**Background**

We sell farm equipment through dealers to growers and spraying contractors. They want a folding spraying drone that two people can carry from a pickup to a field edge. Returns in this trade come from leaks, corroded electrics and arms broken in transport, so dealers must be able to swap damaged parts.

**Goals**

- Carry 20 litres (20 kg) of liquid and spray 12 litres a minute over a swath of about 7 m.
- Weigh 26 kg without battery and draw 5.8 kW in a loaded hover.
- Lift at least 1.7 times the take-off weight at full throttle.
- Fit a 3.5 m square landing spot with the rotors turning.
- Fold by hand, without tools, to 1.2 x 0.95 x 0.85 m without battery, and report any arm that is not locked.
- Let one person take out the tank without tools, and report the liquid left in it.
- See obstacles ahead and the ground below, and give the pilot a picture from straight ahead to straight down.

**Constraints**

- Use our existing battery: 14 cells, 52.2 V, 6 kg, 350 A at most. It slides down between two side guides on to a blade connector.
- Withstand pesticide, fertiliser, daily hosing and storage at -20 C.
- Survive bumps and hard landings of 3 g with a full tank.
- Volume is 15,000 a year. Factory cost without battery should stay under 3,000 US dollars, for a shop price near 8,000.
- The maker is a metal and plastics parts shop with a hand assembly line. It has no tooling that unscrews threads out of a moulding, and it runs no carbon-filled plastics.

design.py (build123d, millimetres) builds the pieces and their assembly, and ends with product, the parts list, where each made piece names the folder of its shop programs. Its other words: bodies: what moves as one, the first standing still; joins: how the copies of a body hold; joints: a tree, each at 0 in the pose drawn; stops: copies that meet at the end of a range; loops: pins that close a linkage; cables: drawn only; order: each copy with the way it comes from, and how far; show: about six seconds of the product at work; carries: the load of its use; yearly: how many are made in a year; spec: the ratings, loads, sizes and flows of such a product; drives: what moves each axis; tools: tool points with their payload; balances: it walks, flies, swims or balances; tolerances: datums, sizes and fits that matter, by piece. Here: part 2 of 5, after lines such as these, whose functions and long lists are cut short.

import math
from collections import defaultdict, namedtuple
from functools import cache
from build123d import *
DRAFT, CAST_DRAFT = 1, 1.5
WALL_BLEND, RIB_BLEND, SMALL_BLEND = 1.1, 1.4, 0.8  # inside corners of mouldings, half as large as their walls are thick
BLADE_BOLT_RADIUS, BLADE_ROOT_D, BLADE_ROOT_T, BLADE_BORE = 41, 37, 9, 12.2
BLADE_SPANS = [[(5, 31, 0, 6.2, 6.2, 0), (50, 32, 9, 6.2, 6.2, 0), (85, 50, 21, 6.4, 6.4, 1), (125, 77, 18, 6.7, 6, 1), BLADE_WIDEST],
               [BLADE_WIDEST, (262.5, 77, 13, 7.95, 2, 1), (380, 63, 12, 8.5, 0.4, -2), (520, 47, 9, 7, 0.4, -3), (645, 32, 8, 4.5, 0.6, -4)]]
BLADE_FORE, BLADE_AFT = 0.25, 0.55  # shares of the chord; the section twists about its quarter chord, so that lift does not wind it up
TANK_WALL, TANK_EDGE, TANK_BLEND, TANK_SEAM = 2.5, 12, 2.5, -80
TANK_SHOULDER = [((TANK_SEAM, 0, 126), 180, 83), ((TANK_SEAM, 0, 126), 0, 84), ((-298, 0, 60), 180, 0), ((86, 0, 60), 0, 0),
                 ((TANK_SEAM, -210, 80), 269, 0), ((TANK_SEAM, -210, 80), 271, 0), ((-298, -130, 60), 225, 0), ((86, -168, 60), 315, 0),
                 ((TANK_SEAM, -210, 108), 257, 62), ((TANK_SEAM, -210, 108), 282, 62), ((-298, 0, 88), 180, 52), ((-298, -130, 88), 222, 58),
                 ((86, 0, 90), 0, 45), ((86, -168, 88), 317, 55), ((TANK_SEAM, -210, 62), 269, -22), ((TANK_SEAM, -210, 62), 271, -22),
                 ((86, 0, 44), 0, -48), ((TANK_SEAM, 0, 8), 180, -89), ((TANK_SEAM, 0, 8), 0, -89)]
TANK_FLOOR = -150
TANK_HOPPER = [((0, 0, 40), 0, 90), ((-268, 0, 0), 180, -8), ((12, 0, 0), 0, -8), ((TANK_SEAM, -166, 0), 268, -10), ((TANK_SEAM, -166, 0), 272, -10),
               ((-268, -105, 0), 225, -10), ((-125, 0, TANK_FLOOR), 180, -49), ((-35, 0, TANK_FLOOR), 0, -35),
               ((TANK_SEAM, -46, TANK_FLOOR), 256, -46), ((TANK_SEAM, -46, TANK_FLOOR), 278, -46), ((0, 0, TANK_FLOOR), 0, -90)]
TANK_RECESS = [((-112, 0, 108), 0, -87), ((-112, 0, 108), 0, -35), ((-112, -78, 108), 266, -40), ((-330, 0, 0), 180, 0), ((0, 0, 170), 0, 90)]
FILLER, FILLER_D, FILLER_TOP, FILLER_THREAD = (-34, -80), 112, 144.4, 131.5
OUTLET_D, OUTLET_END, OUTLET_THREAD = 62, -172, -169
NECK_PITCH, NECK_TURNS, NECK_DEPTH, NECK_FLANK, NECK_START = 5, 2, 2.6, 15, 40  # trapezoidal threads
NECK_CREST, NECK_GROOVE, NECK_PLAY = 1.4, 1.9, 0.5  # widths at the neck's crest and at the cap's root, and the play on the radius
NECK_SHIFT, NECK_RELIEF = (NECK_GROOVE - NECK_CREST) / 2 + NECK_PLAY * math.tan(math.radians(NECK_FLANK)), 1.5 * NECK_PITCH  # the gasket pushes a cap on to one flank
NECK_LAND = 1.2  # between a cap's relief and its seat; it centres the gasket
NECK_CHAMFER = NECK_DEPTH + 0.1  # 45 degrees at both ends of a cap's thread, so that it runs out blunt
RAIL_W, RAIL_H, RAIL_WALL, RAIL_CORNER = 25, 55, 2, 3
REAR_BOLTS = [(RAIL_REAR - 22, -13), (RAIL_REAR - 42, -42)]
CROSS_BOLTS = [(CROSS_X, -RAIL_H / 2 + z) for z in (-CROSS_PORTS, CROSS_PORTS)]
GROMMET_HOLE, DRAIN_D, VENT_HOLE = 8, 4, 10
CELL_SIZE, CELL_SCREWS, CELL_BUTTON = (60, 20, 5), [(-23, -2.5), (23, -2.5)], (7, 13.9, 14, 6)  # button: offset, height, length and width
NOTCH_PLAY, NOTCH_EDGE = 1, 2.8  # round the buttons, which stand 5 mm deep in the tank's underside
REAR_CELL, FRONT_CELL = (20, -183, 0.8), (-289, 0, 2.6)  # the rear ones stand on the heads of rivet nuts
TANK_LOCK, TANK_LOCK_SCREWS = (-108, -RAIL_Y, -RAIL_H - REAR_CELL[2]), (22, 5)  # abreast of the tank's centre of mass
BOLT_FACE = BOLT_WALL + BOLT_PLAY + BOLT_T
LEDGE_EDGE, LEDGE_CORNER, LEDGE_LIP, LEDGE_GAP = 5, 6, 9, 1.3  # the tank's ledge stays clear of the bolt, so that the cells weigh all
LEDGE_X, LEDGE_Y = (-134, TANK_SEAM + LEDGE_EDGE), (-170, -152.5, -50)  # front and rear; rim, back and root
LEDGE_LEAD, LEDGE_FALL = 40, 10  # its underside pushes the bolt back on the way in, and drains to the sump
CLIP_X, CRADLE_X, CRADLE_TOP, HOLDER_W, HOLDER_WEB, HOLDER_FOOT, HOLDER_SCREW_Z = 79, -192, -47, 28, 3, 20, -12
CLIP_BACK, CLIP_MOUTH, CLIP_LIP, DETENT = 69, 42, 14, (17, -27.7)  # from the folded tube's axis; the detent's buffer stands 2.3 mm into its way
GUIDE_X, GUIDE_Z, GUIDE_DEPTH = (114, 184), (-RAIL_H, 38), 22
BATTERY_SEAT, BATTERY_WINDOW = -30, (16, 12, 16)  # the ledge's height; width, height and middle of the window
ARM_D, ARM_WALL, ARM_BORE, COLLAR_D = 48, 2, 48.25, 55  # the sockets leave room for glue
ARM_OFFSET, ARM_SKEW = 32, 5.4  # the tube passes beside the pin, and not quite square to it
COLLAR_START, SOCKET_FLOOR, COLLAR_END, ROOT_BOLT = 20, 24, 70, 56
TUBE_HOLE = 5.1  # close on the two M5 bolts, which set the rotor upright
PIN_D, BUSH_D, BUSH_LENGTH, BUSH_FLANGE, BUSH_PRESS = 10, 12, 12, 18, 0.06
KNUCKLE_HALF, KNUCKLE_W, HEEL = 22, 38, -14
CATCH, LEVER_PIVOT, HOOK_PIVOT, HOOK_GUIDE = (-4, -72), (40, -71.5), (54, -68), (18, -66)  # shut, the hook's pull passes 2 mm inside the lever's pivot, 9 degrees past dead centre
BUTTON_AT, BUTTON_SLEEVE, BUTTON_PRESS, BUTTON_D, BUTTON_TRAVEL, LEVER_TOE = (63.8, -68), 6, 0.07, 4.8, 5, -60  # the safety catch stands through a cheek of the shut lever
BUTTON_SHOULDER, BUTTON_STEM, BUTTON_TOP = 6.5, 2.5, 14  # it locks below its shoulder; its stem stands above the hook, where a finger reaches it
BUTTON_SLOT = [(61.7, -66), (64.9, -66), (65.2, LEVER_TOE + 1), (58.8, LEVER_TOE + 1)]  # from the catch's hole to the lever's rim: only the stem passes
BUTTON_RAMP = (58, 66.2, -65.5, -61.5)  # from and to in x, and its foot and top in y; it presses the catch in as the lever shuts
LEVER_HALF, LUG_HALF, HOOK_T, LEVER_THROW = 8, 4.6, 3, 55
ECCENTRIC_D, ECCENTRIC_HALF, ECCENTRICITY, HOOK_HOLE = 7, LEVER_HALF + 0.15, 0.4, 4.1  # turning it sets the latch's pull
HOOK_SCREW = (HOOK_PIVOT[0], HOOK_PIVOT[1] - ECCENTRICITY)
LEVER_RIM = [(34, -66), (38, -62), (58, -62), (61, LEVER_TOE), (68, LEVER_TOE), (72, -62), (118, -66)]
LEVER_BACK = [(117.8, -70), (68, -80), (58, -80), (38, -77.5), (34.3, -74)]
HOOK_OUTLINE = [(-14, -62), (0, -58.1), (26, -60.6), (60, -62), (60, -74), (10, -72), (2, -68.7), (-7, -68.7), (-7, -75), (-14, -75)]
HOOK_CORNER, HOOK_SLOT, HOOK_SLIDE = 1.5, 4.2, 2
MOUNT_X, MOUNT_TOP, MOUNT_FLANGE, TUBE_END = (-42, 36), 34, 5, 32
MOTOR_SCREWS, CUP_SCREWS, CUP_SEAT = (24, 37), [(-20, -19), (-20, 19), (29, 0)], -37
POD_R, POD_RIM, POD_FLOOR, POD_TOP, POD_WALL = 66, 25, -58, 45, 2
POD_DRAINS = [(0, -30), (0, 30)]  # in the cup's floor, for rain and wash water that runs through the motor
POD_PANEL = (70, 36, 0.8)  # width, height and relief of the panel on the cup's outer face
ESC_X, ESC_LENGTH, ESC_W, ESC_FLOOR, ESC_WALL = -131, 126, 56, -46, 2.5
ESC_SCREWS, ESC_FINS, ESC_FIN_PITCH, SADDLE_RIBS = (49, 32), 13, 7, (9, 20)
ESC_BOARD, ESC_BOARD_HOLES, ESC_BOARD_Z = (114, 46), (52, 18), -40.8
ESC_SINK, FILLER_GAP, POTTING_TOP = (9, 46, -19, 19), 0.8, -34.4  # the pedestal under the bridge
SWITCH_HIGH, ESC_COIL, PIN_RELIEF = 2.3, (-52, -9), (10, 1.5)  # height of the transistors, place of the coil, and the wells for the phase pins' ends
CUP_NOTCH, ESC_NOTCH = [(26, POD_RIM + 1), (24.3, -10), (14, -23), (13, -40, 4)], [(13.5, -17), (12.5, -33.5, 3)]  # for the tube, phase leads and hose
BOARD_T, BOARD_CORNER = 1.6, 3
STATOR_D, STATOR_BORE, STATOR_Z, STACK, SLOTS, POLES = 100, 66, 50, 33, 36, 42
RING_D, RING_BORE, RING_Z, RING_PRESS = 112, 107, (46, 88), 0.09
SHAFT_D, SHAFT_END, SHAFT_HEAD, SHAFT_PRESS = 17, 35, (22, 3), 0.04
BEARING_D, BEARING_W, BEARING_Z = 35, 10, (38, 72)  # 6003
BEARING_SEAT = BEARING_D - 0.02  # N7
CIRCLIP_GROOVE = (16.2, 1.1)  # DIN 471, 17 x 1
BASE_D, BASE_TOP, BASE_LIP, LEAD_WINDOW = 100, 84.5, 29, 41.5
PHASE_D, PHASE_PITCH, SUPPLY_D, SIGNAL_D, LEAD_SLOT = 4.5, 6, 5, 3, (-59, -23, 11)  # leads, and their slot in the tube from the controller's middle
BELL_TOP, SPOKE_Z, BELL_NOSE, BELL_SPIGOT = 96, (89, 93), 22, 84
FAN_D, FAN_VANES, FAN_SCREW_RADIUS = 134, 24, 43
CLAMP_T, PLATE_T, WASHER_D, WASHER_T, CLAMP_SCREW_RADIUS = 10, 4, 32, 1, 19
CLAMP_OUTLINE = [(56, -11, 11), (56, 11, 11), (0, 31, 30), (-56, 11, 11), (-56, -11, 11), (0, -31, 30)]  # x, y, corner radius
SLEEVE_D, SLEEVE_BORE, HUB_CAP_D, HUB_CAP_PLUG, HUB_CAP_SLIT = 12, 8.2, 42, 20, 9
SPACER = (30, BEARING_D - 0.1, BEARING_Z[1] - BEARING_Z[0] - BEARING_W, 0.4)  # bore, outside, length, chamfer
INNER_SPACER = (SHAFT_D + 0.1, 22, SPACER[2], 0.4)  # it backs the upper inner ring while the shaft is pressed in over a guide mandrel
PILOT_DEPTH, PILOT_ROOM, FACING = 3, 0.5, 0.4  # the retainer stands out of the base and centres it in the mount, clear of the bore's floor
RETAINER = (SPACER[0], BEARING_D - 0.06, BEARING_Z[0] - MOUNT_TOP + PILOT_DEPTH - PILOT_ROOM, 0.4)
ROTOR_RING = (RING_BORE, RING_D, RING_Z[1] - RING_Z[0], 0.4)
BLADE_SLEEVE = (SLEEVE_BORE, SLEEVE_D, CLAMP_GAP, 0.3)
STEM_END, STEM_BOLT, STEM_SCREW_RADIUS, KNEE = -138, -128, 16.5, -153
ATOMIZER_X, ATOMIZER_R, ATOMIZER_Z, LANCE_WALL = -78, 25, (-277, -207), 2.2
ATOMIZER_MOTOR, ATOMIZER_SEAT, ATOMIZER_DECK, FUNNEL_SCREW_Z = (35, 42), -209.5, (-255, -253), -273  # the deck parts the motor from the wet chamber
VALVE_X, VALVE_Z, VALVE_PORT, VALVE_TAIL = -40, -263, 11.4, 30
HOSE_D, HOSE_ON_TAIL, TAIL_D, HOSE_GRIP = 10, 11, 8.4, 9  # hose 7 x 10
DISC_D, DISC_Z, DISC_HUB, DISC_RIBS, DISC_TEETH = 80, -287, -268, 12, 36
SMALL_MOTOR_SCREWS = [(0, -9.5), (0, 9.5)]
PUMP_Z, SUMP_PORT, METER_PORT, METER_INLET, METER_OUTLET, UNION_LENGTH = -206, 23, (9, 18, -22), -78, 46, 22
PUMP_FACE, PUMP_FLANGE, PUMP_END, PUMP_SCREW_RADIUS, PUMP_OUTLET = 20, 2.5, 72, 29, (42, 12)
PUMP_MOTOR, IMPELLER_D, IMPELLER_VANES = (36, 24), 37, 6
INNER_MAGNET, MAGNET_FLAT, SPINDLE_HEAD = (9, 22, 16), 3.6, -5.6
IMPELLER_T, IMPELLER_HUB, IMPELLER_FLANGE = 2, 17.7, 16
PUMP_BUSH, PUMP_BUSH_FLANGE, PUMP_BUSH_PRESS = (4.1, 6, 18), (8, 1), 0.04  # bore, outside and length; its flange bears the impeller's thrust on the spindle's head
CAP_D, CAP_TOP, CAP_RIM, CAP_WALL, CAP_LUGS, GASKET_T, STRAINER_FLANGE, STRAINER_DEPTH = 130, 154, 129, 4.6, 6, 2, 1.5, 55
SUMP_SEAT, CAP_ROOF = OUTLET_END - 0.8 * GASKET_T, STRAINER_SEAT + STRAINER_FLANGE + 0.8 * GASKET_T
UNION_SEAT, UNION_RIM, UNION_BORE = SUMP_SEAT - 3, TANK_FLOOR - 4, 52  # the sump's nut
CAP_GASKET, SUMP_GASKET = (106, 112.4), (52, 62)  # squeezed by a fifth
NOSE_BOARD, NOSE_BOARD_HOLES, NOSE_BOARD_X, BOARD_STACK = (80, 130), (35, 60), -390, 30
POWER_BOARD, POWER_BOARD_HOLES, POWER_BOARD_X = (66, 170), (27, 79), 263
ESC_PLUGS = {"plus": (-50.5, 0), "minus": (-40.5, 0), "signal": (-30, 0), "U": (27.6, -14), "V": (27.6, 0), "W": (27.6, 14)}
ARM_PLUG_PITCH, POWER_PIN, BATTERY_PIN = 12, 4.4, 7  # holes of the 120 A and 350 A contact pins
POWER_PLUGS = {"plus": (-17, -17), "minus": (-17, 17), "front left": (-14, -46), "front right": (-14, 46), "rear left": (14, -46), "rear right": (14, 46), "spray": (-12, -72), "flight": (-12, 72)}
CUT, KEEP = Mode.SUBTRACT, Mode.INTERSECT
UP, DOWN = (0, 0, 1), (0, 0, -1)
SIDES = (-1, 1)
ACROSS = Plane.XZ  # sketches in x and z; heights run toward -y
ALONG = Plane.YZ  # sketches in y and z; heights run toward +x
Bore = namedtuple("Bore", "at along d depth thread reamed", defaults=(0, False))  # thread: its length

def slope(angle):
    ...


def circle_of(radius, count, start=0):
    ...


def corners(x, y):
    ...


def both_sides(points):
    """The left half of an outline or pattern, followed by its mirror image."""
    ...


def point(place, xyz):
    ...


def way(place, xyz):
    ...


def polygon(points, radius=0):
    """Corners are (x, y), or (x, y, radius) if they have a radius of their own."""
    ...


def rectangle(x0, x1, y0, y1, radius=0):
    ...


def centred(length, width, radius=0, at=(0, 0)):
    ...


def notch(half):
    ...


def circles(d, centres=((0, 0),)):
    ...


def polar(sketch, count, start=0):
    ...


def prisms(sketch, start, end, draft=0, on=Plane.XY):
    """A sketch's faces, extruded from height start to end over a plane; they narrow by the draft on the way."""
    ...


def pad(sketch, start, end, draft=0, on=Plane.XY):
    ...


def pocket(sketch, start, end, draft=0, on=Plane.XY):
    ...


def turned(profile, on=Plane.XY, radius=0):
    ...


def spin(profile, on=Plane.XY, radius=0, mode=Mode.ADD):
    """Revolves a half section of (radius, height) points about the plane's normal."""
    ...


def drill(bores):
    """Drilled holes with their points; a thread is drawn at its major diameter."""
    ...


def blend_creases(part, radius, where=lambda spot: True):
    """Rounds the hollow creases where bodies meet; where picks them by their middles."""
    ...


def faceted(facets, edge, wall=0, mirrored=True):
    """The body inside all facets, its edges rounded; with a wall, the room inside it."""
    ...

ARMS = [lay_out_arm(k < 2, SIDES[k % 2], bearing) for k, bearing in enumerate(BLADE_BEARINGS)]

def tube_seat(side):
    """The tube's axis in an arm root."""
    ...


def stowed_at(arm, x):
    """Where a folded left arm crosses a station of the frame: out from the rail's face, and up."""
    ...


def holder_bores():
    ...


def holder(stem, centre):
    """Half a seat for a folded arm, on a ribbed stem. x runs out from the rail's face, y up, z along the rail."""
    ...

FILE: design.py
@cache
def make_arm_clip(machined=True):
    """The front arm springs its lips 3 mm each as it snaps in."""
    (x, y), z, lip = stowed_at(ARMS[0], CLIP_X), HOLDER_SCREW_Z, CLIP_MOUTH / 2 + 2
    with BuildPart() as part:
        pad(circles(CLIP_BACK, [(x - 3, y)]), 0, HOLDER_W / 2, DRAFT)
        pocket(circles(CLIP_BACK - 4.4, [(x - 3, y)]), HOLDER_W / 2, HOLDER_WEB / 2, DRAFT)  # back, web and seat make a stiff jaw
        holder([(1, z - 16), (x - 4, y - 25), (x - 22, y + 13), (1, z + 14)], (x, y))
        pocket(polygon([(x + u, y + v) for u, v in both_sides([(0, -lip), (CLIP_LIP, -lip), (60, -lip - 40)])]), HOLDER_W / 2, 0, 8)
        mirror(about=Plane.XY)
        if machined:
            drill(holder_bores())
    return part.part


@cache
def make_stowage_bracket(machined=True):
    """It reaches out under the folded front arm; the rear arm rides over a rubber buffer on its shelf and drops in behind it."""
    (x, y), z = stowed_at(ARMS[2], CRADLE_X), HOLDER_SCREW_Z
    middle, shelf = x + DETENT[0], y + DETENT[1]
    with BuildPart() as part:
        holder([(1, z - 16), (16, CRADLE_TOP - 18), (x, shelf - 13), (middle + 8, shelf - 9), (middle + 8, shelf + 0.5), (x - 4, shelf + 1.5),
                (x - 16, shelf + 7), (x - 22, CRADLE_TOP), (34, CRADLE_TOP), (22, -31), (15, z + 10), (1, z + 14)], (x, y))
        pocket(polygon([(x - 40, CRADLE_TOP + 1), (x, CRADLE_TOP + 1), (x, shelf + 3), (middle - 10, shelf + 3), (middle - 7.5, shelf - 0.1), (x + 40, shelf - 0.1), (x + 40, 0), (x - 40, 0)]), HOLDER_W / 2, 0, 0.55)
        blend_creases(part, RIB_BLEND, lambda spot: math.isclose(spot.Z, HOLDER_WEB / 2))
        mirror(about=Plane.XY)
        if machined:
            drill(holder_bores())
    return part.part


@cache
def make_tank_guide():
    with BuildPart() as part:
        pad(polygon([(-24, -66), (24, -66), (24, 20), (16, 32), (-16, 32), (-24, 20)], 6), 0, 8, 2)
        pocket([rectangle(-21.4, 21.4, -63.4, -28.5, 3), rectangle(-21.4, 21.4, -26.5, 2, 1), polygon([(-21.4, 4), (21.4, 4), (21.4, 19), (14.6, 29.4), (-14.6, 29.4), (-21.4, 19)], 1.5)], 8, 3, 2)
        pocket(circles(5.5, [(0, z) for _, z in CROSS_BOLTS]), 0, 3)
    return part.part


@cache
def make_battery_guide(side):
    """The battery's tongue slides down between two flared ribs on to a ledge, and the pack's sprung catch snaps into the window."""
    (x0, x1), (z0, z1) = sorted(side * x for x in GUIDE_X), GUIDE_Z
    with BuildPart() as part:
        pad(rectangle(x0 - 2, x1 + 2, z0 - 2, z1 + 2), 0, 3)
        for x, s in ((x0, 1), (x1, -1)):
            cheek = [(x + s, z0 + 1), (x + 23 * s, z0 + 1), (x + 23 * s, z1 - 16), (x + 15 * s, z1 - 1), (x + s, z1 - 1)]
            pad(polygon(cheek, 3), 2, GUIDE_DEPTH, DRAFT)
            pocket(polygon([(x + 3.6 * s, z0 + 3.6), (x + 20.4 * s, z0 + 3.6), (x + 20.4 * s, z1 - 17), (x + 13.4 * s, z1 - 3.6), (x + 3.6 * s, z1 - 3.6)], 2), GUIDE_DEPTH, 3, DRAFT)
        pad(rectangle(x0 + 21.5, x1 - 21.5, BATTERY_SEAT - 3.6, BATTERY_SEAT), 2, GUIDE_DEPTH, DRAFT)
        blend_creases(part, RIB_BLEND)
        add(prisms(rectangle(x0, x1, z0, z1, 4), 0, GUIDE_DEPTH + 1, DRAFT), mode=KEEP)
        pocket(centred(*BATTERY_WINDOW[:2], 1.5, ((x0 + x1) / 2, BATTERY_WINDOW[2])), 3, 0, DRAFT)
        pocket(circles(5.5, [(side * x, z) for x, z in REAR_BOLTS]), 0, 3)
    return part.part


# ---------------------------------------------------------------- folds
def root_bores(side):
    seat = tube_seat(side)
    return [Bore((0, 0, KNUCKLE_HALF), DOWN, BUSH_D, 2 * KNUCKLE_HALF + 2, reamed=True),
            *(Bore((*at, LUG_HALF), DOWN, d, 2 * LUG_HALF + 2, reamed=True) for at, d in ((LEVER_PIVOT, 5), (HOOK_GUIDE, 4), (BUTTON_AT, BUTTON_SLEEVE))),
            Bore(point(seat, (ROOT_BOLT, 0, COLLAR_D / 2 + 1)), way(seat, DOWN), TUBE_HOLE, COLLAR_D + 3)]


def socket_core(side):
    """The socket as cast: its core draws out along x, and leaves stock in the skewed bore."""
    seat = tube_seat(side)
    mouth = point(seat, (COLLAR_END, 0, 0))
    bore = prisms(circles(ARM_BORE - 0.7), COLLAR_END, SOCKET_FLOOR + 0.5, on=Plane(seat * ALONG.location * Rot(0, 0, 45)))[0]
    return bore & prisms(circles(ARM_BORE - 1, [mouth[1:]]), COLLAR_END + 3, SOCKET_FLOOR - 3, DRAFT, ALONG)[0]


@cache
def make_arm_root(side, machined=True):
    seat = tube_seat(side)
    socket, r = Plane(seat * ALONG.location * Rot(0, 0, 45)), COLLAR_D / 2
    near, far = -ARM_OFFSET + KNUCKLE_W / 2, -ARM_OFFSET - KNUCKLE_W / 2
    with BuildPart() as part:
        pad(polygon([(HEEL - 1, far), (30, far), (42, -24), (42, -8, 2), (4, 11, 10), (-11, 11, 10), (-11, near), (HEEL - 1, near)]), 0, KNUCKLE_HALF, CAST_DRAFT)
        pad(polygon([(6, far + 2), (13, -71.5, 5), (46.5, -79.2, 6.2), (46.5, far + 2)]), 0, LUG_HALF, 2)  # latch lug
        pad(centred(10, 24, 4.5, (BUTTON_AT[0], BUTTON_AT[1] + 6.5)), 0, LUG_HALF, 2)
        pad(centred(10, 5, at=(BUTTON_AT[0], LEVER_TOE + 2.3)), 0, LEVER_HALF, 2)  # the lever's toe lands here
        pocket(circles(BUSH_D - 0.8), KNUCKLE_HALF, 0, CAST_DRAFT)
        pocket(rectangle(-6.5, 6.5, -13.6, -9.2, 2), KNUCKLE_HALF, 2, 2)
        pocket(polygon([(14, far), (14, -60), (23.5, -61.5), (23.5, -70.5), (33.5, -70.5), (33.5, far)], 1.5), LUG_HALF, 1.8, 3)
        mirror(about=Plane.XY)
        pocket(centred(200, 100), HEEL - 5, HEEL, on=ALONG)
        pocket([rectangle(10.5, 60, z - 5.5, z + 5.5, 2) for z in (-13.5, 0, 13.5)], -12, -near - 0.5, CAST_DRAFT, ACROSS)  # between the ribs
        spin([(0, COLLAR_START - 6), (17, COLLAR_START - 6), (r, COLLAR_START + 1), (r, COLLAR_END - 1), (r - 1, COLLAR_END), (0, COLLAR_END)], socket)
        for up in SIDES:
            pad(circles(13, [(ROOT_BOLT, 0)]), up * (r - 3), up * (r + 1), 10, Plane(seat))
        pocket(centred(KNUCKLE_W - 7, 2 * KNUCKLE_HALF - 8, 8, (-ARM_OFFSET, 0)), HEEL, SOCKET_FLOOR + 4, DRAFT, ALONG)
        pocket(rectangle(near - 5, near + 5, -7, 7, 1), HEEL, -9.5, 3, ALONG)  # the hose enters here
        add(socket_core(side), mode=CUT)
        spin([(0, COLLAR_END - 1.5), (ARM_BORE / 2 - 0.7, COLLAR_END - 1.5), (ARM_BORE / 2 + 0.8, COLLAR_END), (0, COLLAR_END)], socket, mode=CUT)
        if machined:
            pocket(circles(ARM_BORE), COLLAR_END, SOCKET_FLOOR, on=socket)
            drill(root_bores(side))
    return part.part


def lever_bores():
    """The lever is tight on its spring pin, so that it stays open; the eccentric turns freely."""
    holes = ((LEVER_PIVOT, 5, True), (HOOK_PIVOT, ECCENTRIC_D, True), (BUTTON_AT, BUTTON_SLEEVE + 0.3, False))
    return [Bore((*at, LEVER_HALF + 0.5), DOWN, d, 2 * LEVER_HALF + 3, reamed=reamed) for at, d, reamed in holes]


def lever_channel():
    web = [(20, -80), (49, -80), (49, -76.3), (58, -77.4), (68, -77.4), (115, -68.3), (115.5, -55), (20, -55)]
    return prisms(polygon(web), -10, 10)[0] & prisms(centred(400, 2 * LUG_HALF + 0.8), 59, 80, DRAFT, ACROSS)[0]


def button_way():
    """The slot and the ramp that lead the safety catch to its hole; both cheeks have them, so that one lever serves every arm."""
    start, end, foot, top = BUTTON_RAMP
    mouth, clear = LEVER_TOE + 1, BUTTON_SHOULDER + 0.2
    slot = prisms(polygon(BUTTON_SLOT), -12, 12)[0] & prisms(centred(400, 2 * LEVER_HALF + 4), -mouth, 80, 4, ACROSS)[0]
    ramp = prisms(polygon(both_sides([(foot, -LUG_HALF - 0.2), (top, -clear), (mouth, -clear - 0.1)])), start, end, on=ALONG)[0]
    return [slot, ramp & prisms(rectangle(start, end, -10, 10), -mouth, 80, DRAFT, ACROSS)[0]]


@cache
def make_latch_lever(machined=True):
    """A channel that straddles the root's lug; its toe lands on the collar past dead centre. Its print, FOLD 1 in front and FOLD 2 at the rear, is left undrawn"""
    with BuildPart() as part:
        pad(polygon(LEVER_RIM + LEVER_BACK), -10, 10)
        add(prisms(centred(400, 2 * LEVER_HALF), 59, 81, DRAFT, ACROSS), mode=KEEP)
        add([lever_channel(), *button_way()], mode=CUT)
        if machined:
            drill(lever_bores())
    return part.part


def hook_slot():
    along = (Vector(HOOK_PIVOT) - Vector(HOOK_GUIDE)).normalized()
    return Vector(HOOK_GUIDE) - along * HOOK_SLIDE, Vector(HOOK_GUIDE) + along * HOOK_SLIDE


@cache
def make_latch_hook():
    start, end = hook_slot()
    with BuildPart() as part:
        with BuildSketch():
            add(polygon(HOOK_OUTLINE, HOOK_CORNER))
            SlotCenterPoint((start + end) / 2, end, HOOK_SLOT, mode=CUT)
            with Locations(HOOK_SCREW):
                Circle(HOOK_HOLE / 2, mode=CUT)
        extrude(amount=HOOK_T)
    return part.part


def eccentric_bores():
    return [Bore((0, -ECCENTRICITY, ECCENTRIC_HALF), DOWN, HOOK_HOLE, 2 * ECCENTRIC_HALF + 1), Bore((0, ECCENTRIC_D / 2, 0), (0, -1, 0), 2, 3)]


@cache
def make_latch_eccentric():
    """A screw clamps it between the hooks; a pin in its cross hole turns it while the screw is slack."""
    with BuildPart() as part:
        Cylinder(ECCENTRIC_D / 2 - 0.025, 2 * ECCENTRIC_HALF)
        chamfer(part.edges().sort_by(Axis.Z)[-1], 0.3)
        drill(eccentric_bores())
    return part.part


# ---------------------------------------------------------------- pods and speed controllers
def mount_bores():
    return [Bore((0, 0, COLLAR_D / 2 + 1), DOWN, TUBE_HOLE, COLLAR_D + 3), *(Bore((x, y, CUP_SEAT), UP, 4, 10, 8) for x, y in CUP_SCREWS)]


@cache
def make_motor_mount(machined=True):
    (x0, x1), r, top = MOUNT_X, COLLAR_D / 2, MOUNT_TOP + FACING
    socket = Plane(ALONG.location * Rot(0, 0, 20))
    with BuildPart() as part:
        pad(rectangle(x0 - 2, x1 + 1.5, -r - 1.5, r + 1.5), top, 0, CAST_DRAFT)
        pad(centred(2 * MOTOR_SCREWS[0] + 14, 2 * MOTOR_SCREWS[1] + 14, 7), top, MOUNT_TOP - MOUNT_FLANGE, CAST_DRAFT)
        pocket([rectangle(a, b, 1.5 - r, r - 1.5, 3) for a, b in ((x0 + 3, -20), (20, x1 - 2))], top, 16, 2)
        pocket([polygon([(x, side * y) for x, y in ((-17, 11), (-8, 20), (8, 20), (17, 11), (17, r - 1.5), (-17, r - 1.5))], 1.5) for side in SIDES], top, 16, 2)
        pocket(circles(RETAINER[0] + 1), top, 16, 2)
        spin([(0, x0 - 1), (r, x0 - 1), (r, x1 - 1), (0, x1)], socket)
        pocket(centred(100, 100), x0 - 5, x0, on=ALONG)
        for up in SIDES:
            pad(circles(13), up * (r - 3), up * (r + 1), 10)
        pad(circles(10.5, CUP_SCREWS), -12, CUP_SEAT, 2)
        pocket([centred(25, 20, 4, (0, side * (LEAD_WINDOW + 3))) for side in SIDES], MOUNT_TOP - MOUNT_FLANGE, top, 2)  # phase leads
        pocket(circles(5.8, corners(*MOTOR_SCREWS)), top, MOUNT_TOP - MOUNT_FLANGE, 2)
        for start, end in ((x0, -3), (x1 + 2, -3)):
            pocket(circles(ARM_BORE - 0.6), start, end, DRAFT, socket)
        spin([(0, x0), (ARM_BORE / 2 + 0.8, x0), (ARM_BORE / 2 - 0.7, x0 + 1.5), (0, x0 + 1.5)], socket, mode=CUT)
        if machined:
            pocket(circles(ARM_BORE), x0, x1 + 2, on=socket)
            pocket(centred(120, 120), MOUNT_TOP, top)
            pocket(circles(BEARING_D), MOUNT_TOP, MOUNT_TOP - PILOT_DEPTH)
            drill(mount_bores())
    return part.part


@cache
def make_pod_cup():
    r, w, (width, height, relief) = POD_R, POD_WALL, POD_PANEL
    with BuildPart() as part:
        spin([(12, POD_FLOOR), (r - 20, POD_FLOOR, 12), (r - 3, POD_FLOOR + 14, 12), (r, POD_RIM), (r - w, POD_RIM), (r - w - 0.1, POD_RIM - 2),
              (r - w + 0.5, POD_RIM - 3), (r - w + 0.5, POD_RIM - 4), (r - w - 0.25, POD_RIM - 5.5),  # groove for the collar's bead
              (r - 3 - w, POD_FLOOR + 15, 10), (r - 21, POD_FLOOR + w, 10), (12, POD_FLOOR + w)])
        band = turned([(r - 2.5, POD_RIM - height), (r - 1.5 + relief, POD_RIM - height), (r + relief, POD_RIM), (r - 0.8, POD_RIM)], Plane(Rot(0, 0, 180)))
        add(band & prisms(notch([(width / 2, POD_RIM), (width / 2 - 2, POD_RIM - height + 0.5, 5)]), 0, r + 2, on=ALONG)[0])
        pad(circles(14, CUP_SCREWS), POD_FLOOR + 1, CUP_SEAT, DRAFT)
        pocket(circles(10, CUP_SCREWS), POD_FLOOR, CUP_SEAT - w, DRAFT)
        pocket(circles(4.5, CUP_SCREWS), CUP_SEAT - w, CUP_SEAT)
        pocket(circles(3.2, circle_of(STEM_SCREW_RADIUS, 4, 45)) + circles(DRAIN_D, POD_DRAINS), POD_FLOOR, POD_FLOOR + w)
        pocket(notch(CUP_NOTCH), -r - 1, -r + 16, on=ALONG)
    return part.part


@cache
def make_pod_collar():
    r, lip = POD_R, POD_R - POD_WALL - 0.15
    with BuildPart() as part:
        spin([(r, POD_RIM), (r - 0.3, POD_RIM + 4), (r - 6.5, POD_TOP), (r - 8.8, POD_TOP), (lip - 1.3, POD_RIM + 4), (lip - 1.2, POD_RIM - 5), (lip - 0.1, POD_RIM - 5),
              (lip + 0.6, POD_RIM - 3.8), (lip + 0.6, POD_RIM - 3), (lip, POD_RIM - 2), (lip, POD_RIM)])
        pocket(polygon([(-20, POD_RIM - 6), (20, POD_RIM - 6), (17, POD_RIM), (-17, POD_RIM)]), -r, -r + 10, on=ALONG)
    return part.part


def esc_bores():
    return [*(Bore((x, y, -0.5), DOWN, 4, 15, 13) for x, y in corners(*ESC_SCREWS)), *(Bore((x, y, ESC_BOARD_Z), DOWN, 3, 7.5, 6) for x, y in corners(*ESC_BOARD_HOLES))]


@cache
def make_controller_case(machined=True):
    w = ESC_WALL
    with BuildPart() as part:
        pad(centred(ESC_LENGTH, ESC_W, 6), -0.5, ESC_FLOOR, CAST_DRAFT)
        pad([centred(11, 11, 2.5, (x, y - math.copysign(1, y))) for x, y in corners(*ESC_SCREWS)], -0.5, -11, 0.55)
        pad([centred(2.6, ESC_W - 8, at=((k - (ESC_FINS - 1) / 2) * ESC_FIN_PITCH, 0)) for k in range(ESC_FINS)], ESC_FLOOR + 1, ESC_FLOOR - 10, 2.5)
        pad(circles(7, corners(*ESC_BOARD_HOLES)), ESC_FLOOR + 1, ESC_FLOOR - 5.5, 3)
        pocket(centred(ESC_LENGTH - 2 * w, ESC_W - 2 * w, 3.5), -0.5, ESC_FLOOR + w, CAST_DRAFT)
        pad(circles(7, corners(*ESC_BOARD_HOLES)), ESC_FLOOR + 1, ESC_BOARD_Z, 3)
        pocket(circles(3, corners(*ESC_SCREWS)), -11, -0.5, 2)
        pad(rectangle(*ESC_SINK, 2), ESC_FLOOR + 1, ESC_BOARD_Z - FILLER_GAP, 3)
        pocket(circles(PIN_RELIEF[0], [ESC_PLUGS[phase] for phase in "UVW"]), ESC_BOARD_Z, ESC_BOARD_Z - FILLER_GAP - PIN_RELIEF[1], 3)
        pocket(circles(ARM_D), -ESC_LENGTH, ESC_LENGTH, on=ALONG)
        pocket(notch(ESC_NOTCH), ESC_LENGTH / 2 - 5, ESC_LENGTH, on=ALONG)
        if machined:
            drill(esc_bores())
    return part.part

@cache
def make_controller_saddle():
    r, half = ARM_D / 2, ESC_LENGTH / 2
    with BuildPart() as part:
        spin([(0, -half - 0.5), (r + 3.5, -half + 0.5), (r + 3.5, 6 - half), (r + 2.5, 7 - half), (r + 2.5, half - 7), (r + 3.5, half - 6), (r + 3.5, half - 0.5), (0, half + 0.5)], ALONG)
        split(bisect_by=Plane.XY.offset(0.5))
        pad(centred(ESC_LENGTH - 2, ESC_W + 1, 3), 0.5, 3, 2)
        for y in SADDLE_RIBS:
            pad([centred(ESC_LENGTH - 8, 2.2, at=(0, side * y)) for side in SIDES], math.sqrt(r ** 2 - y ** 2), math.sqrt((r + 4) ** 2 - y ** 2), 2)
        pad([centred(12, 2 * ESC_SCREWS[1] + 10, 4, (side * ESC_SCREWS[0], 0)) for side in SIDES], 0.5, 4, 2)
        pocket(circles(ARM_D), -ESC_LENGTH, ESC_LENGTH, on=ALONG)
        pocket(circles(4.6, corners(*ESC_SCREWS)), 0.5, 4, DRAFT)
    return part.part


@cache
def make_tube_grommet():
    """It keeps the controller's leads off the carbon; their plugs pass through it, and their slack lets the controller hang down."""
    (start, end, half), r = LEAD_SLOT, ARM_D / 2
    with BuildPart() as part:
        pad(rectangle(start + 1, end - 1, -half - 3, half + 3, 3), -r - 2, -16, DRAFT)
        pocket(circles(ARM_D), start - 1, end + 1, on=ALONG)
        pad(rectangle(start + 0.05, end - 0.05, 0.05 - half, half - 0.05, 8), -r - 2, -16, DRAFT)
        pocket(circles(ARM_D - 2 * ARM_WALL - 1), start - 1, end + 1, on=ALONG)
        add(prisms(circles(ARM_D + 3), start - 1, end + 1, on=ALONG), mode=KEEP)
        pocket(rectangle(start + 2, end - 2, 2 - half, half - 2, 6), -16, -r - 2, DRAFT)
    return part.part


def board(size, holes, terminals=()):
    with BuildPart() as part:
        with BuildSketch():
            RectangleRounded(*size, BOARD_CORNER)
            with Locations(*corners(*holes)):
                Circle(1.6, mode=CUT)
            for d, spots in terminals:
                add(circles(d, spots), mode=CUT)
        extrude(amount=BOARD_T)
    return part.part


def make_controller_board():
    return board(ESC_BOARD, ESC_BOARD_HOLES, [(POWER_PIN, [spot for name, spot in ESC_PLUGS.items() if name != "signal"])])


def make_avionics_board():
    return board(NOSE_BOARD, NOSE_BOARD_HOLES)


def make_spray_board():
    return board(NOSE_BOARD, NOSE_BOARD_HOLES)


def make_power_board():
    poles = [(POWER_PLUGS[arm.name][0] + side * ARM_PLUG_PITCH / 2, POWER_PLUGS[arm.name][1]) for arm in ARMS for side in SIDES]
    return board(POWER_BOARD, POWER_BOARD_HOLES, [(POWER_PIN, poles), (BATTERY_PIN, [POWER_PLUGS["plus"], POWER_PLUGS["minus"]])])


# ---------------------------------------------------------------- motors and rotor hubs
def base_bores():
    return [Bore((x, y, MOUNT_TOP), UP, 5, 13, 11) for x, y in corners(*MOTOR_SCREWS)]


@cache
def make_motor_base(machined=True):
    """Both bearings go in from below; the rotor's thrust bears on the lip above them, and its weight on a retainer over the mount."""
    z, seat, bore, lip = MOUNT_TOP - FACING, STATOR_BORE / 2, BEARING_SEAT / 2, BEARING_Z[1] + BEARING_W
    with BuildPart() as part:
        spin([(seat - 3.6, z), (BASE_D / 2, z), (BASE_D / 2 - 0.2, MOUNT_TOP + 4), (seat + 2.5, MOUNT_TOP + 4), (seat + 2.2, STATOR_Z + 0.4), (seat + 0.7, STATOR_Z + 0.4),
              (seat + 0.2, STATOR_Z + STACK), (seat - 2.6, STATOR_Z + STACK)])
        spin([(bore - 0.2, z), (bore + 4, z), (bore + 3, BASE_TOP), (BASE_LIP / 2, BASE_TOP), (BASE_LIP / 2 + 0.1, lip - 0.4), (bore - 0.8, lip - 0.4)])
        pad(polar(rectangle(bore + 1, seat - 1, -2, 2), 6), z, STATOR_Z + STACK - 6, DRAFT)
        pad(circles(10, corners(*MOTOR_SCREWS)), z + 1, MOUNT_TOP + 9, 2)
        pocket(polar(centred(9, 24, 4, (LEAD_WINDOW, 0)), 4), MOUNT_TOP + 4, z, 3)  # for the leads, air and rain
        if machined:
            spin([(0, z), (BASE_D, z), (BASE_D, MOUNT_TOP), (bore + 0.5, MOUNT_TOP), (bore, MOUNT_TOP + 0.5), (bore, lip), (0, lip)], mode=CUT)
            spin([(seat, STATOR_Z), (seat + 4, STATOR_Z), (seat + 4, STATOR_Z + STACK), (seat - 0.5, STATOR_Z + STACK), (seat, STATOR_Z + STACK - 0.5)], mode=CUT)
            drill(base_bores())
    return part.part


@cache
def make_motor_grommet():
    with BuildPart() as part:
        pad(centred(27, 11, 5), 4, 5.2, 2)
        pad(centred(23.9, 8.9, 3.95), 4, 0, 3)
        pocket(circles(PHASE_D + 0.1, [(k * PHASE_PITCH, 0) for k in (-1, 0, 1)]), 0, 5.2)
    return part.part


def sleeve(bore, outside, length, edge):
    with BuildPart() as part:
        with BuildSketch():
            Circle(outside / 2)
            Circle(bore / 2, mode=CUT)
        extrude(amount=length)
        chamfer(part.edges().filter_by(GeomType.CIRCLE).group_by(Axis.Z)[-1], edge)
    return part.part


def make_bearing_spacer():
    return sleeve(*SPACER)


def make_inner_spacer():
    return sleeve(*INNER_SPACER)


def make_bearing_retainer():
    return sleeve(*RETAINER)


def make_rotor_ring():
    return sleeve(*ROTOR_RING)


def make_blade_sleeve():
    return sleeve(*BLADE_SLEEVE)


@cache
def make_motor_shaft():
    r, (groove, width), (head, high) = SHAFT_D / 2, CIRCLIP_GROOVE, SHAFT_HEAD
    press, low = BEARING_Z[1] + BEARING_W + 0.5, BEARING_Z[0]
    with BuildPart() as part:
        spin([(0, SHAFT_END), (r - 0.5, SHAFT_END), (r, SHAFT_END + 0.5), (r, low - width), (groove / 2, low - width), (groove / 2, low), (r, low), (r, press),
              (r + SHAFT_PRESS / 2, press + 0.5), (r + SHAFT_PRESS / 2, BELL_TOP), (head / 2, BELL_TOP), (head / 2, BELL_TOP + high), (0, BELL_TOP + high)])
    return part.part


def bell_bores():
    return [*(Bore((x, y, BELL_TOP), DOWN, 5, 14, 12) for x, y in circle_of(CLAMP_SCREW_RADIUS, 4, 45)), *(Bore((x, y, SPOKE_Z[1]), DOWN, 3, 7, 5.5) for x, y in circle_of(FAN_SCREW_RADIUS, 4, 45))]


@cache
def make_bell_cap(machined=True):
    (low, high), nose, r, spigot = SPOKE_Z, BEARING_Z[1] + BEARING_W, SHAFT_D / 2, (RING_BORE + RING_PRESS) / 2
    with BuildPart() as part:
        spin([(r - 0.7, nose - 0.4), (BELL_NOSE / 2, nose - 0.4), (BELL_NOSE / 2 + 0.3, BASE_TOP + 1), (13, BASE_TOP + 2), (13.3, high - 1), (22.5, high - 1), (23, low), (26.3, low),
              (26, BELL_TOP + 0.4), (r - 0.3, BELL_TOP + 0.4)])
        spin([(spigot - 3, BELL_SPIGOT), (spigot + 0.3, BELL_SPIGOT), (spigot + 0.5, RING_Z[1] - 0.4), (RING_D / 2 - 0.1, RING_Z[1] - 0.4), (RING_D / 2, low), (RING_D / 2 - 0.1, low + 1.5), (spigot - 3.1, low + 1.5), (spigot - 3.2, low)])
        pad(polar(rectangle(24, spigot + 1, -4, 4), 8), low, high, 3)
        pad(circles(9.6, circle_of(CLAMP_SCREW_RADIUS, 4, 45)), high, BASE_TOP + 1.5, 3)
        if machined:
            spin([(0, nose - 1), (14, nose - 1), (14, nose), (r + 0.3, nose), (r, nose + 0.3), (r, BELL_TOP), (30, BELL_TOP), (30, BELL_TOP + 1), (0, BELL_TOP + 1)], mode=CUT)
            spin([(spigot - 0.5, BELL_SPIGOT), (60, BELL_SPIGOT), (60, RING_Z[1]), (spigot, RING_Z[1]), (spigot, BELL_SPIGOT + 0.5)], mode=CUT)
            drill(bell_bores())
    return part.part


@cache
def make_fan_cover():
    """Its vanes draw air up through the stator and throw it out under the rim."""
    r, z = FAN_D / 2, SPOKE_Z[1]
    with BuildPart() as part:
        spin([(26.5, z), (r - 9, z), (r, z - 2), (r - 0.2, z), (r - 9, z + 2), (26.5, z + 2)])
        pad(polar(rectangle(RING_D / 2 + 0.6, r - 2, -0.8, 0.8), FAN_VANES, 7.5), z + 0.3, z - 5, 2)
        pocket(circles(3.4, circle_of(FAN_SCREW_RADIUS, 4, 45)), z, z + 2)
    return part.part


def clamp_bores():
    return [Bore((0, 0, CLAMP_T), DOWN, SHAFT_HEAD[0] + 0.05, CLAMP_T + 2, reamed=True), *(Bore((x, y, CLAMP_T), DOWN, 5.5, CLAMP_T + 1) for x, y in circle_of(CLAMP_SCREW_RADIUS, 4, 45)),
            *(Bore((side * BLADE_BOLT_RADIUS, 0, CLAMP_T), DOWN, 8, CLAMP_T + 6, CLAMP_T + 3) for side in SIDES)]


@cache
def make_lower_clamp(stock=0):
    with BuildPart() as part:
        for end in (-stock, CLAMP_T + stock):
            pad(polygon(CLAMP_OUTLINE), CLAMP_T / 2, end, 4)
        if not stock:
            drill(clamp_bores())
    return part.part


@cache
def make_upper_clamp():
    with BuildPart() as part:
        with BuildSketch():
            add(polygon(CLAMP_OUTLINE))
            Circle(HUB_CAP_PLUG / 2, mode=CUT)
            with PolarLocations(BLADE_BOLT_RADIUS, 2):
                Circle(SLEEVE_BORE / 2, mode=CUT)
        extrude(amount=PLATE_T)
    return part.part


@cache
def make_hub_cap():
    r, plug = HUB_CAP_D / 2, HUB_CAP_PLUG / 2
    with BuildPart() as part:
        spin([(0, 3), (r - 1.5, 2.6), (r, 1), (r, 0), (plug - 0.05, 0), (plug - 0.1, -PLATE_T - 0.1), (plug + 0.4, -PLATE_T - 0.1), (plug + 0.4, -PLATE_T - 0.6), (plug - 0.5, -PLATE_T - 2.5),
              (plug - 1.3, -PLATE_T - 2.5), (plug - 1.4, 0.5), (0, 0.5)])
        pocket(polar(rectangle(plug - 3, plug + 1, -HUB_CAP_SLIT / 2, HUB_CAP_SLIT / 2), 4), -PLATE_T - 2.5, 0)  # leaves four spring fingers
    return part.part


# ---------------------------------------------------------------- blades
def blade_side(row, hand, side):
    """Control points from the leading to the trailing edge: of the back (1), the mean line (0) or the face (-1)."""
    x, chord, pitch, fore, aft, height = row
    halves = [(0, 0), (0, fore / 2), (BLADE_FORE, fore / 2), (BLADE_AFT, aft / 2), (1, 0.5)]
    return [Vector(x, hand * chord * (0.5 - share), height + chord * ((0.5 - share) * slope(pitch) + 0.016 * pitch * share * (1 - share)) + side * half) for share, half in halves]


def aerofoil(row, hand):
    back, face = blade_side(row, hand, 1), blade_side(row, hand, -1)
    return [back, [back[-1], face[-1]], face]


def along_blade(section, hand):
    """A solid of Bezier patches; a section is a closed chain of control polygons."""
    patches = [Face.make_bezier_surface(list(net)) for span in BLADE_SPANS for net in zip(*(section(row, hand) for row in span))]
    ends = [Face(Wire([Edge.make_bezier(*points) for points in section(row, hand)])) for row in (BLADE_SPANS[0][0], BLADE_SPANS[-1][-1])]
    return Solid(Shell(patches + ends))


def blade(hand):
    with BuildPart() as part:
        add(along_blade(aerofoil, hand))
        r, t = BLADE_ROOT_D / 2, BLADE_ROOT_T / 2
        spin([(0, -t), (r - 0.3, -t), (r, 0), (r - 0.3, t), (0, t)], Plane.XY.rotated((0, 0, 180)))
        pocket(polygon([(0.5 - r, 0), (0.8 - r, t), (-r - 1, t), (-r - 1, -t), (0.8 - r, -t)]), -r, r, on=ACROSS)  # flat for the gate
        for side in SIDES:
            pocket(circles(BLADE_BORE + 0.1), side * t, 0, 0.6)
            spin([(10.5, side * t), (10.7, side * 1.9, 0.8), (14.8, side * 1.9, 0.8), (15, side * t)], mode=CUT)  # coring under the washers leaves two unbroken hoops
    return part.part


@cache
def make_ccw_blade():
    return blade(1)


@cache
def make_cw_blade():
    return blade(-1)


# ---------------------------------------------------------------- spray lances
@cache
def make_lance_stem(machined=True):
    with BuildPart() as part:
        spin([(20.5, POD_FLOOR), (18, -100), (15.5, -106), (14.8, STEM_END), (11.6, STEM_END), (12.2, -105), (15, -98), (17.5, POD_FLOOR)])
        for x, y in circle_of(STEM_SCREW_RADIUS, 4, 45):
            add(Solid.make_loft([Wire.make_circle(3.3, Plane((x, y, POD_FLOOR))), Wire.make_circle(3.8, Plane((0.98 * x, 0.98 * y, -104)))]) & turned([(0, POD_FLOOR), (19.5, POD_FLOOR), (17, -99), (14, -105), (0, -105)]))
        pocket(circles(2.3, circle_of(STEM_SCREW_RADIUS, 4, 45)), POD_FLOOR, POD_FLOOR - 11)
        if machined:
            drill(stem_bores())
    return part.part


def stem_bores():
    return [Bore((0, -16, STEM_BOLT), (0, 1, 0), 3.2, 33)]


def lance_body(wall=0):
    (low, high), r = ATOMIZER_Z, ATOMIZER_R - wall
    elbow = Vector(ATOMIZER_X + 12, 0, high - 19)
    crank = Plane((0, 0, KNEE), (0, -1, 0), elbow - Vector(0, 0, KNEE))
    length = (elbow - crank.origin).length
    with BuildPart() as part:
        spin([(0, low - wall), (r, low - wall), (r, high - 0.5 - wall, 8 - wall), (0, high - wall)], Plane((ATOMIZER_X, 0, 0), (0, -1, 0), UP))
        spin([(0, 0), (14 - wall, 0), (19 - wall, length), (0, length)], crank)
        add(Solid.make_sphere(15.5 - wall, Plane((0, 0, KNEE), (0, -1, 0), UP)))
        spin([(0, KNEE), (11.5 - wall, KNEE), (11.5 - wall, STEM_BOLT + 9 + wall), (0, STEM_BOLT + 9 + wall)], Plane((0, 0, 0), (0, -1, 0), UP))
    return part.part


def lance_deck():
    plate = prisms(rectangle(-200, 0, *ATOMIZER_DECK), 0, -ATOMIZER_R, -0.6, ACROSS)[0]
    return plate & Pos(ATOMIZER_X, 0, 0) * turned([(4.5, -300), (ATOMIZER_R - 1, -300), (ATOMIZER_R - 1, 0), (4.5, 0)], Plane.XY.rotated((0, 0, -90)))


def valve_neck(z=0, play=0):
    """A square on its corner, which the two shells close round."""
    return polygon([(x, y + z) for x, y in circle_of(VALVE_PORT / 2 + play, 4)])


def lance_bores(side):
    return [Bore((ATOMIZER_X, side * SMALL_MOTOR_SCREWS[1][1], ATOMIZER_Z[1]), DOWN, 3.4, 4)]


@cache
def make_lance_shell(side, machined=True):
    """One half of the crank and the atomizer's housing."""
    outside, room = lance_body(), lance_body(LANCE_WALL)
    rim, mouth = ATOMIZER_Z[0], ATOMIZER_R - LANCE_WALL + 1
    with BuildPart() as part:
        add(outside)
        add(room, mode=CUT)
        add(lance_deck())
        spin([(0, rim - 0.5), (mouth + 0.5, rim - 0.5), (mouth - 2, rim + 2), (0, rim + 2)], Plane((ATOMIZER_X, 0, 0)), mode=CUT)  # chamfer for the funnel's blend
        split(bisect_by=Plane.XZ, keep=Keep.BOTTOM)
        blend_creases(part, WALL_BLEND, lambda spot: spot.Z < ATOMIZER_DECK[1] + 1)
        pocket(valve_neck(VALVE_Z, 0.1), ATOMIZER_X + 15, ATOMIZER_X + 30, on=ALONG)
        pocket(circles(3.2, [(ATOMIZER_X, FUNNEL_SCREW_Z)]), -ATOMIZER_R - 1, 5 - ATOMIZER_R, on=ACROSS)
        pocket(circles(HOSE_D + 1.5, [(VALVE_X, 0)]), VALVE_Z + 22, VALVE_Z + 48)
        pad(circles(6.5, [(0, STEM_BOLT)]), -10, -5.5, DRAFT, ACROSS)
        pocket(circles(2.3, [(0, STEM_BOLT)]), -5, -15, on=ACROSS)
        if side < 0:
            mirror(about=Plane.XZ, mode=Mode.REPLACE)
        if machined:
            drill(lance_bores(side))
    return part.part


@cache
def make_feed_funnel(machined=True):
    """It leads the liquid down on to the disc's middle; both shells are screwed to it."""
    r, z = ATOMIZER_R - LANCE_WALL - 0.05, ATOMIZER_Z[0]
    with BuildPart() as part:
        spin([(15, z - 2), (r + 8, z - 2), (r + 8, z - 0.8), (r + 3, z), (r, z, WALL_BLEND), (r - 0.1, z + 5.5), (r - 0.6, z + 6.5), (r - 1.8, z + 6.5), (r - 2.2, z + 1, WALL_BLEND), (15, z - 0.5)])
        pad(polar(rectangle(15.3, r - 0.8, -2.7, 2.7), 2, 90), z - 1, z + 6.5, DRAFT)
        if machined:
            drill(funnel_bores())
    return part.part


def funnel_bores():
    return [Bore((0, side * ATOMIZER_R, FUNNEL_SCREW_Z), (0, -side, 0), 2.3, 11) for side in SIDES]


@cache
def make_spray_disc():
    r, z = DISC_D / 2, DISC_Z
    with BuildPart() as part:
        spin([(0, DISC_HUB), (8.2, DISC_HUB), (8.8, z + 2), (r - 0.1, z + 2), (r, z), (7, z), (6.4, DISC_HUB - 3), (0, DISC_HUB - 3)])
        pad(polar(rectangle(13, r - 6, -0.7, 0.7), DISC_RIBS), z + 1, z + 5, 2)
        pad(polar(rectangle(r - 3.5, r - 0.8, -1, 1), DISC_TEETH, 5), z + 1, z + 6, 2)
        with BuildSketch(Plane.XY.offset(DISC_HUB)):
            Circle(2.55)
            Rectangle(4.1, 6, mode=KEEP)  # the shaft's two flats drive it
        extrude(amount=-3, mode=CUT)
    return part.part


# ---------------------------------------------------------------- tank and pumps
def thread_turns(root, crest, width, turns, at):
    """A trapezoidal ridge from a root radius out to a crest of this width."""
    foot = width / 2 + (crest - root + 0.6) * slope(NECK_FLANK)
    section = Plane.XZ.location * polygon([(root - 0.6, -foot), (crest, -width / 2), (crest, width / 2), (root - 0.6, foot)])
    return Pos(*at) * Rot(0, 0, NECK_START) * Solid.sweep(section, Edge.make_helix(NECK_PITCH, turns * NECK_PITCH, root), is_frenet=True)


def neck_thread(d, at):
    add(thread_turns(d / 2, d / 2 + NECK_DEPTH, NECK_CREST, NECK_TURNS, at))


def cap_thread(d, rim, start, seat):
    """The inside thread and its relief are turned, as the shop has no unscrewing cores"""
    bore, inward = d / 2 + NECK_PLAY, math.copysign(1, seat - start)
    clear, relief, land, lead = bore + NECK_CHAMFER, seat - inward * NECK_RELIEF, seat - inward * NECK_LAND, inward * NECK_CHAMFER
    spin([(0, rim), (clear, rim), (bore, rim + lead), (bore, relief - lead), (clear, relief), (clear, land), (0, land)], mode=CUT)
    for turn in range(-1, NECK_TURNS + 2):
        z = start + inward * NECK_SHIFT + (turn - (inward < 0) / 2) * NECK_PITCH
        if inward * (seat - z - NECK_PITCH / 2) > NECK_PITCH / 2 + NECK_GROOVE:
            add(Rot(0, 0, 180 * (inward < 0)) * thread_turns(bore, bore + NECK_DEPTH, NECK_GROOVE, 1, (0, 0, z)), mode=CUT)


def tank_notches(wall):
    """The load cells' buttons stand in these, and keep the tank from sliding: a slot in front, and a step at each rear corner."""
    offset, high, length, width = CELL_BUTTON
    front, rear = ((along / 2 + NOTCH_PLAY, -across / 2 - NOTCH_PLAY, high - 0.03) for along, across in ((width, length), (length, width)))
    facets = lambda corner: [(corner, 0, 89), (corner, 0, 0), (corner, 272, 0), ((-70, 0, 0), 180, 0), ((0, 0, high - 8), 0, -90), ((0, 40, 0), 90, 0)]
    step = Pos(REAR_CELL[0], REAR_CELL[1] + offset, REAR_CELL[2]) * Rot(0, 0, 180) * faceted(facets(rear), NOTCH_EDGE, -wall, mirrored=False)
    return [Pos(FRONT_CELL[0] + offset, 0, FRONT_CELL[2]) * faceted(facets(front), NOTCH_EDGE, -wall), step, step.mirror(Plane.XZ)]


def tank_ledges(wall):
    """A ledge under each bolt, on a buttress that carries the hopper's flank down to it; it is widest at the mould's seam."""
    (front, rear), (rim, back, root) = LEDGE_X, LEDGE_Y
    top = TANK_LOCK[2] - BOLT_FACE - LEDGE_GAP + (rear - TANK_LOCK[0]) * slope(DRAFT)
    lip, buried = top - LEDGE_LIP, -RAIL_H / 3
    sole = lip - (back - rim) / slope(LEDGE_LEAD)
    outline = [(rim, top), (rim, lip), (back, sole), (root, sole - (root - back) * slope(LEDGE_FALL)), (root, buried), (back, buried)]
    section = polygon([(back, top, TANK_BLEND), *((y, z, LEDGE_CORNER) for y, z in outline)])
    with BuildPart() as part:
        pad(Face(section.outer_wire().offset_2d(-wall)) if wall else section, rear - wall, front + wall, DRAFT, ALONG)
        ends = part.edges().group_by(Axis.X)
        fillet(ends[0] + ends[-1], LEDGE_EDGE - wall)
    return [part.part, part.part.mirror(Plane.XZ)]


@cache
def tank_body(wall=0):
    neck, outlet = FILLER_D / 2 - wall, OUTLET_D / 2 - 0.95 * wall  # the wall thins behind the thread
    with BuildPart() as part:
        add([faceted(TANK_SHOULDER, TANK_EDGE, wall), faceted(TANK_HOPPER, TANK_EDGE, wall), *tank_ledges(wall)])
        spin([(0, OUTLET_END + wall), (outlet, OUTLET_END + wall, 0.3 + wall / 4), (outlet, TANK_FLOOR + 10), (0, TANK_FLOOR + 10)], Plane((TANK_SEAM, 0, 0)))
        blend_creases(part, TANK_BLEND + wall)
        add([faceted(TANK_RECESS, TANK_EDGE, -wall), *tank_notches(wall)], mode=CUT)
        spin([(0, 90), (neck + 39, 90), (neck + 39, 104 - wall / 2), (neck, 127 - wall / 2, 3 + wall), (neck, FILLER_TOP + wall), (0, FILLER_TOP + wall)], Plane((*FILLER, 0)))
        if not wall:
            neck_thread(FILLER_D, (*FILLER, FILLER_THREAD))
            neck_thread(OUTLET_D, (TANK_SEAM, 0, OUTLET_THREAD))
    return part.part


def tank_bores():
    return [Bore((TANK_SEAM, 0, OUTLET_END), UP, 25, 4)]


@cache
def make_tank():
    outside, room = tank_body(), tank_body(TANK_WALL)
    with BuildPart() as part:
        add(outside)
        add(room, mode=CUT)
        drill(tank_bores())
    return part.part


@cache
def make_tank_cap(machined=True):
    r, bore, roof = CAP_D / 2, FILLER_D / 2 + NECK_PLAY, CAP_ROOF
    skirt = bore + CAP_WALL
    with BuildPart() as part:
        spin([(VENT_HOLE / 2, CAP_TOP + 3), (11, CAP_TOP + 3), (12, CAP_TOP), (r - 17, CAP_TOP - 0.7), (r - 15, CAP_TOP - 1.7), (r - 3, CAP_TOP - 2), (r - 0.3, roof + 1.8), (r, roof - 0.8), (r - 1.8, roof - 0.8), (skirt, roof - 1),
              (skirt, CAP_RIM + 2.7), (r - 1.5, CAP_RIM + 2.5), (r - 1.6, CAP_RIM), (bore, CAP_RIM), (bore - 0.3, roof), (bore - 5, roof), (bore - 9, CAP_TOP - 3.4), (9.5, CAP_TOP - 2.6), (9, CAP_TOP + 0.5), (VENT_HOLE / 2, CAP_TOP + 0.5)])
        pad(polar(rectangle(r - 24, r - 6, -2, 2, 1.5), 4, 25), CAP_TOP - 2.5, CAP_TOP + 6, 3)  # finger grips
        pad(polar(rectangle(skirt, r + 2, -4, 4, 1.5), CAP_LUGS, 30), CAP_RIM + 2.5, CAP_RIM, 2)
        if machined:
            cap_thread(FILLER_D, CAP_RIM, FILLER_THREAD, roof)
    return part.part


@cache
def make_sump_nut(machined=True):
    """It draws the sump tight while the pumps stay square to the tank."""
    bore, seat = OUTLET_D / 2 + NECK_PLAY, UNION_SEAT
    with BuildPart() as part:
        spin([(UNION_BORE / 2 + 0.1, seat - 4), (bore + CAP_WALL, seat - 4, 2), (bore + CAP_WALL + 0.3, UNION_RIM), (bore, UNION_RIM), (bore - 0.3, seat), (UNION_BORE / 2, seat)])
        pad(polar(rectangle(bore + 3, bore + CAP_WALL + 2, -1.2, 1.2), 12), UNION_RIM, seat, 0.6)
        if machined:
            cap_thread(OUTLET_D, UNION_RIM, OUTLET_THREAD, seat)
    return part.part


def gasket(bore, outside):
    with BuildPart() as part:
        with BuildSketch():
            Circle(outside / 2)
            Circle(bore / 2, mode=CUT)
        extrude(amount=GASKET_T)
    return part.part


def make_cap_gasket():
    return gasket(*CAP_GASKET)


def make_sump_gasket():
    return gasket(*SUMP_GASKET)


@cache
def make_filler_strainer():
    r, depth = FILLER_D / 2 - TANK_WALL - 0.5, STRAINER_DEPTH
    with BuildPart() as part:
        spin([(0, -depth), (r - 6, -depth, 4), (r, 0), (r + 2.7, 0), (r + 2.7, STRAINER_FLANGE), (r - 1.4, STRAINER_FLANGE), (r - 7.4, 1.5 - depth, 2.5), (0, 1.5 - depth)])
        pocket(polar(rectangle(18, r - 12, -0.7, 0.7), 24), -depth, 1.5 - depth)
    return part.part


def sump_room():
    seat = SUMP_SEAT
    return turned([(0, PUMP_Z - 14), (17, PUMP_Z - 14, 2), (18, seat + 0.2), (19.5, seat + 0.2), (19.5, seat + 2), (0, seat + 2)])


@cache
def make_sump():
    r, pilot, seat = OUTLET_D / 2, SUMP_GASKET[0] / 2 - 0.1, SUMP_SEAT
    with BuildPart() as part:
        spin([(0, PUMP_Z - 17), (20, PUMP_Z - 17, 5), (21, UNION_SEAT), (r, UNION_SEAT), (r, seat), (pilot, seat), (pilot - 0.1, seat + 1.2), (0, seat + 1.2)])
        for side in SIDES:
            port = Plane((0, 0, PUMP_Z), DOWN, (0, side, 0))
            spin([(0, 10), (11, 10), (10.6, SUMP_PORT), (0, SUMP_PORT)], port)
            spin([(0, 5), (7.8, 5), (8.1, SUMP_PORT), (0, SUMP_PORT)], port, mode=CUT)
        add(sump_room(), mode=CUT)
        pocket(circles(8.2), PUMP_Z - 17, PUMP_Z - 14)  # level switch
    return part.part


def pump_flange():
    return centred(2 * PUMP_SCREW_RADIUS - 4, 2 * PUMP_SCREW_RADIUS - 4, 6.5)


def pump_screws():
    return circle_of(PUMP_SCREW_RADIUS, 4, 45)


def pump_chamber():
    r = IMPELLER_D / 2 + 1.5
    return turned([(0, -6), (5.8, -6), (6, 6.5), (r - 0.2, 6.5, WALL_BLEND), (r, PUMP_FACE), (0, PUMP_FACE)])


@cache
def make_pump_casing():
    r, (reach, z) = IMPELLER_D / 2 + 1.5, PUMP_OUTLET
    with BuildPart() as part:
        spin([(0, -6), (7.5, -6), (7.95, -5), (8.03, 0), (9.5, 0), (9.7, 4, WALL_BLEND), (r + 2.3, 4), (r + 2.6, PUMP_FACE), (0, PUMP_FACE)])
        pad(pump_flange(), PUMP_FACE, PUMP_FACE - 3.5, 2)
        pad(circles(7, pump_screws()), PUMP_FACE - 1, PUMP_FACE - 10, DRAFT)
        blend_creases(part, WALL_BLEND, lambda spot: spot.Z > z)
        pad(rectangle(-1.5, 1.5, z, PUMP_FACE - 2), r, PUMP_SCREW_RADIUS - 2.3, DRAFT, ALONG)
        spin([(0, r - 2), (4.3, r - 2), (4.2, reach - 3), (3.9, reach), (0, reach)], Plane((0, 0, z), (0, 1, 0), (1, 0, 0)))  # 8 mm hose tail
        add(pump_chamber(), mode=CUT)
        pad(centred(2, 13.6), -6, 6, DRAFT)
        pad(circles(4.2), -6, PUMP_FACE + SPINDLE_HEAD - 0.2, DRAFT)  # on its rib across the inlet, it keeps the spindle in
        spin([(21.7, PUMP_FACE - 1.55, 0.4), (24.3, PUMP_FACE - 1.55, 0.4), (24.3, PUMP_FACE), (21.7, PUMP_FACE)], mode=CUT)  # O-ring 44 x 2
        pocket(circles(5.9, [(0, z)]), reach, r - 4, 0.55, ALONG)
        pocket(circles(2.3, pump_screws()), PUMP_FACE, PUMP_FACE - 10, 0.55)
    return part.part


@cache
def make_pump_cup():
    """The closed wall between the magnet ring and the impeller."""
    z = PUMP_FACE
    with BuildPart() as part:
        pad(pump_flange(), z, z + PUMP_FLANGE, 2)
        pad(circles(26.8), z + 1, z + 23, 0.6)
        spin([(0, z), (12, z), (11.8, z + 21.5), (4.3, z + 21.5), (4.2, z + 16), (1.99, z + 16), (1.99, z + 21.5), (0, z + 21.5)], mode=CUT)
        pocket(circles(3.2, pump_screws()), z, z + PUMP_FLANGE)
    return part.part


def impeller_bores():
    return [Bore((0, 0, -IMPELLER_T), UP, PUMP_BUSH[1], 22, reamed=True)]
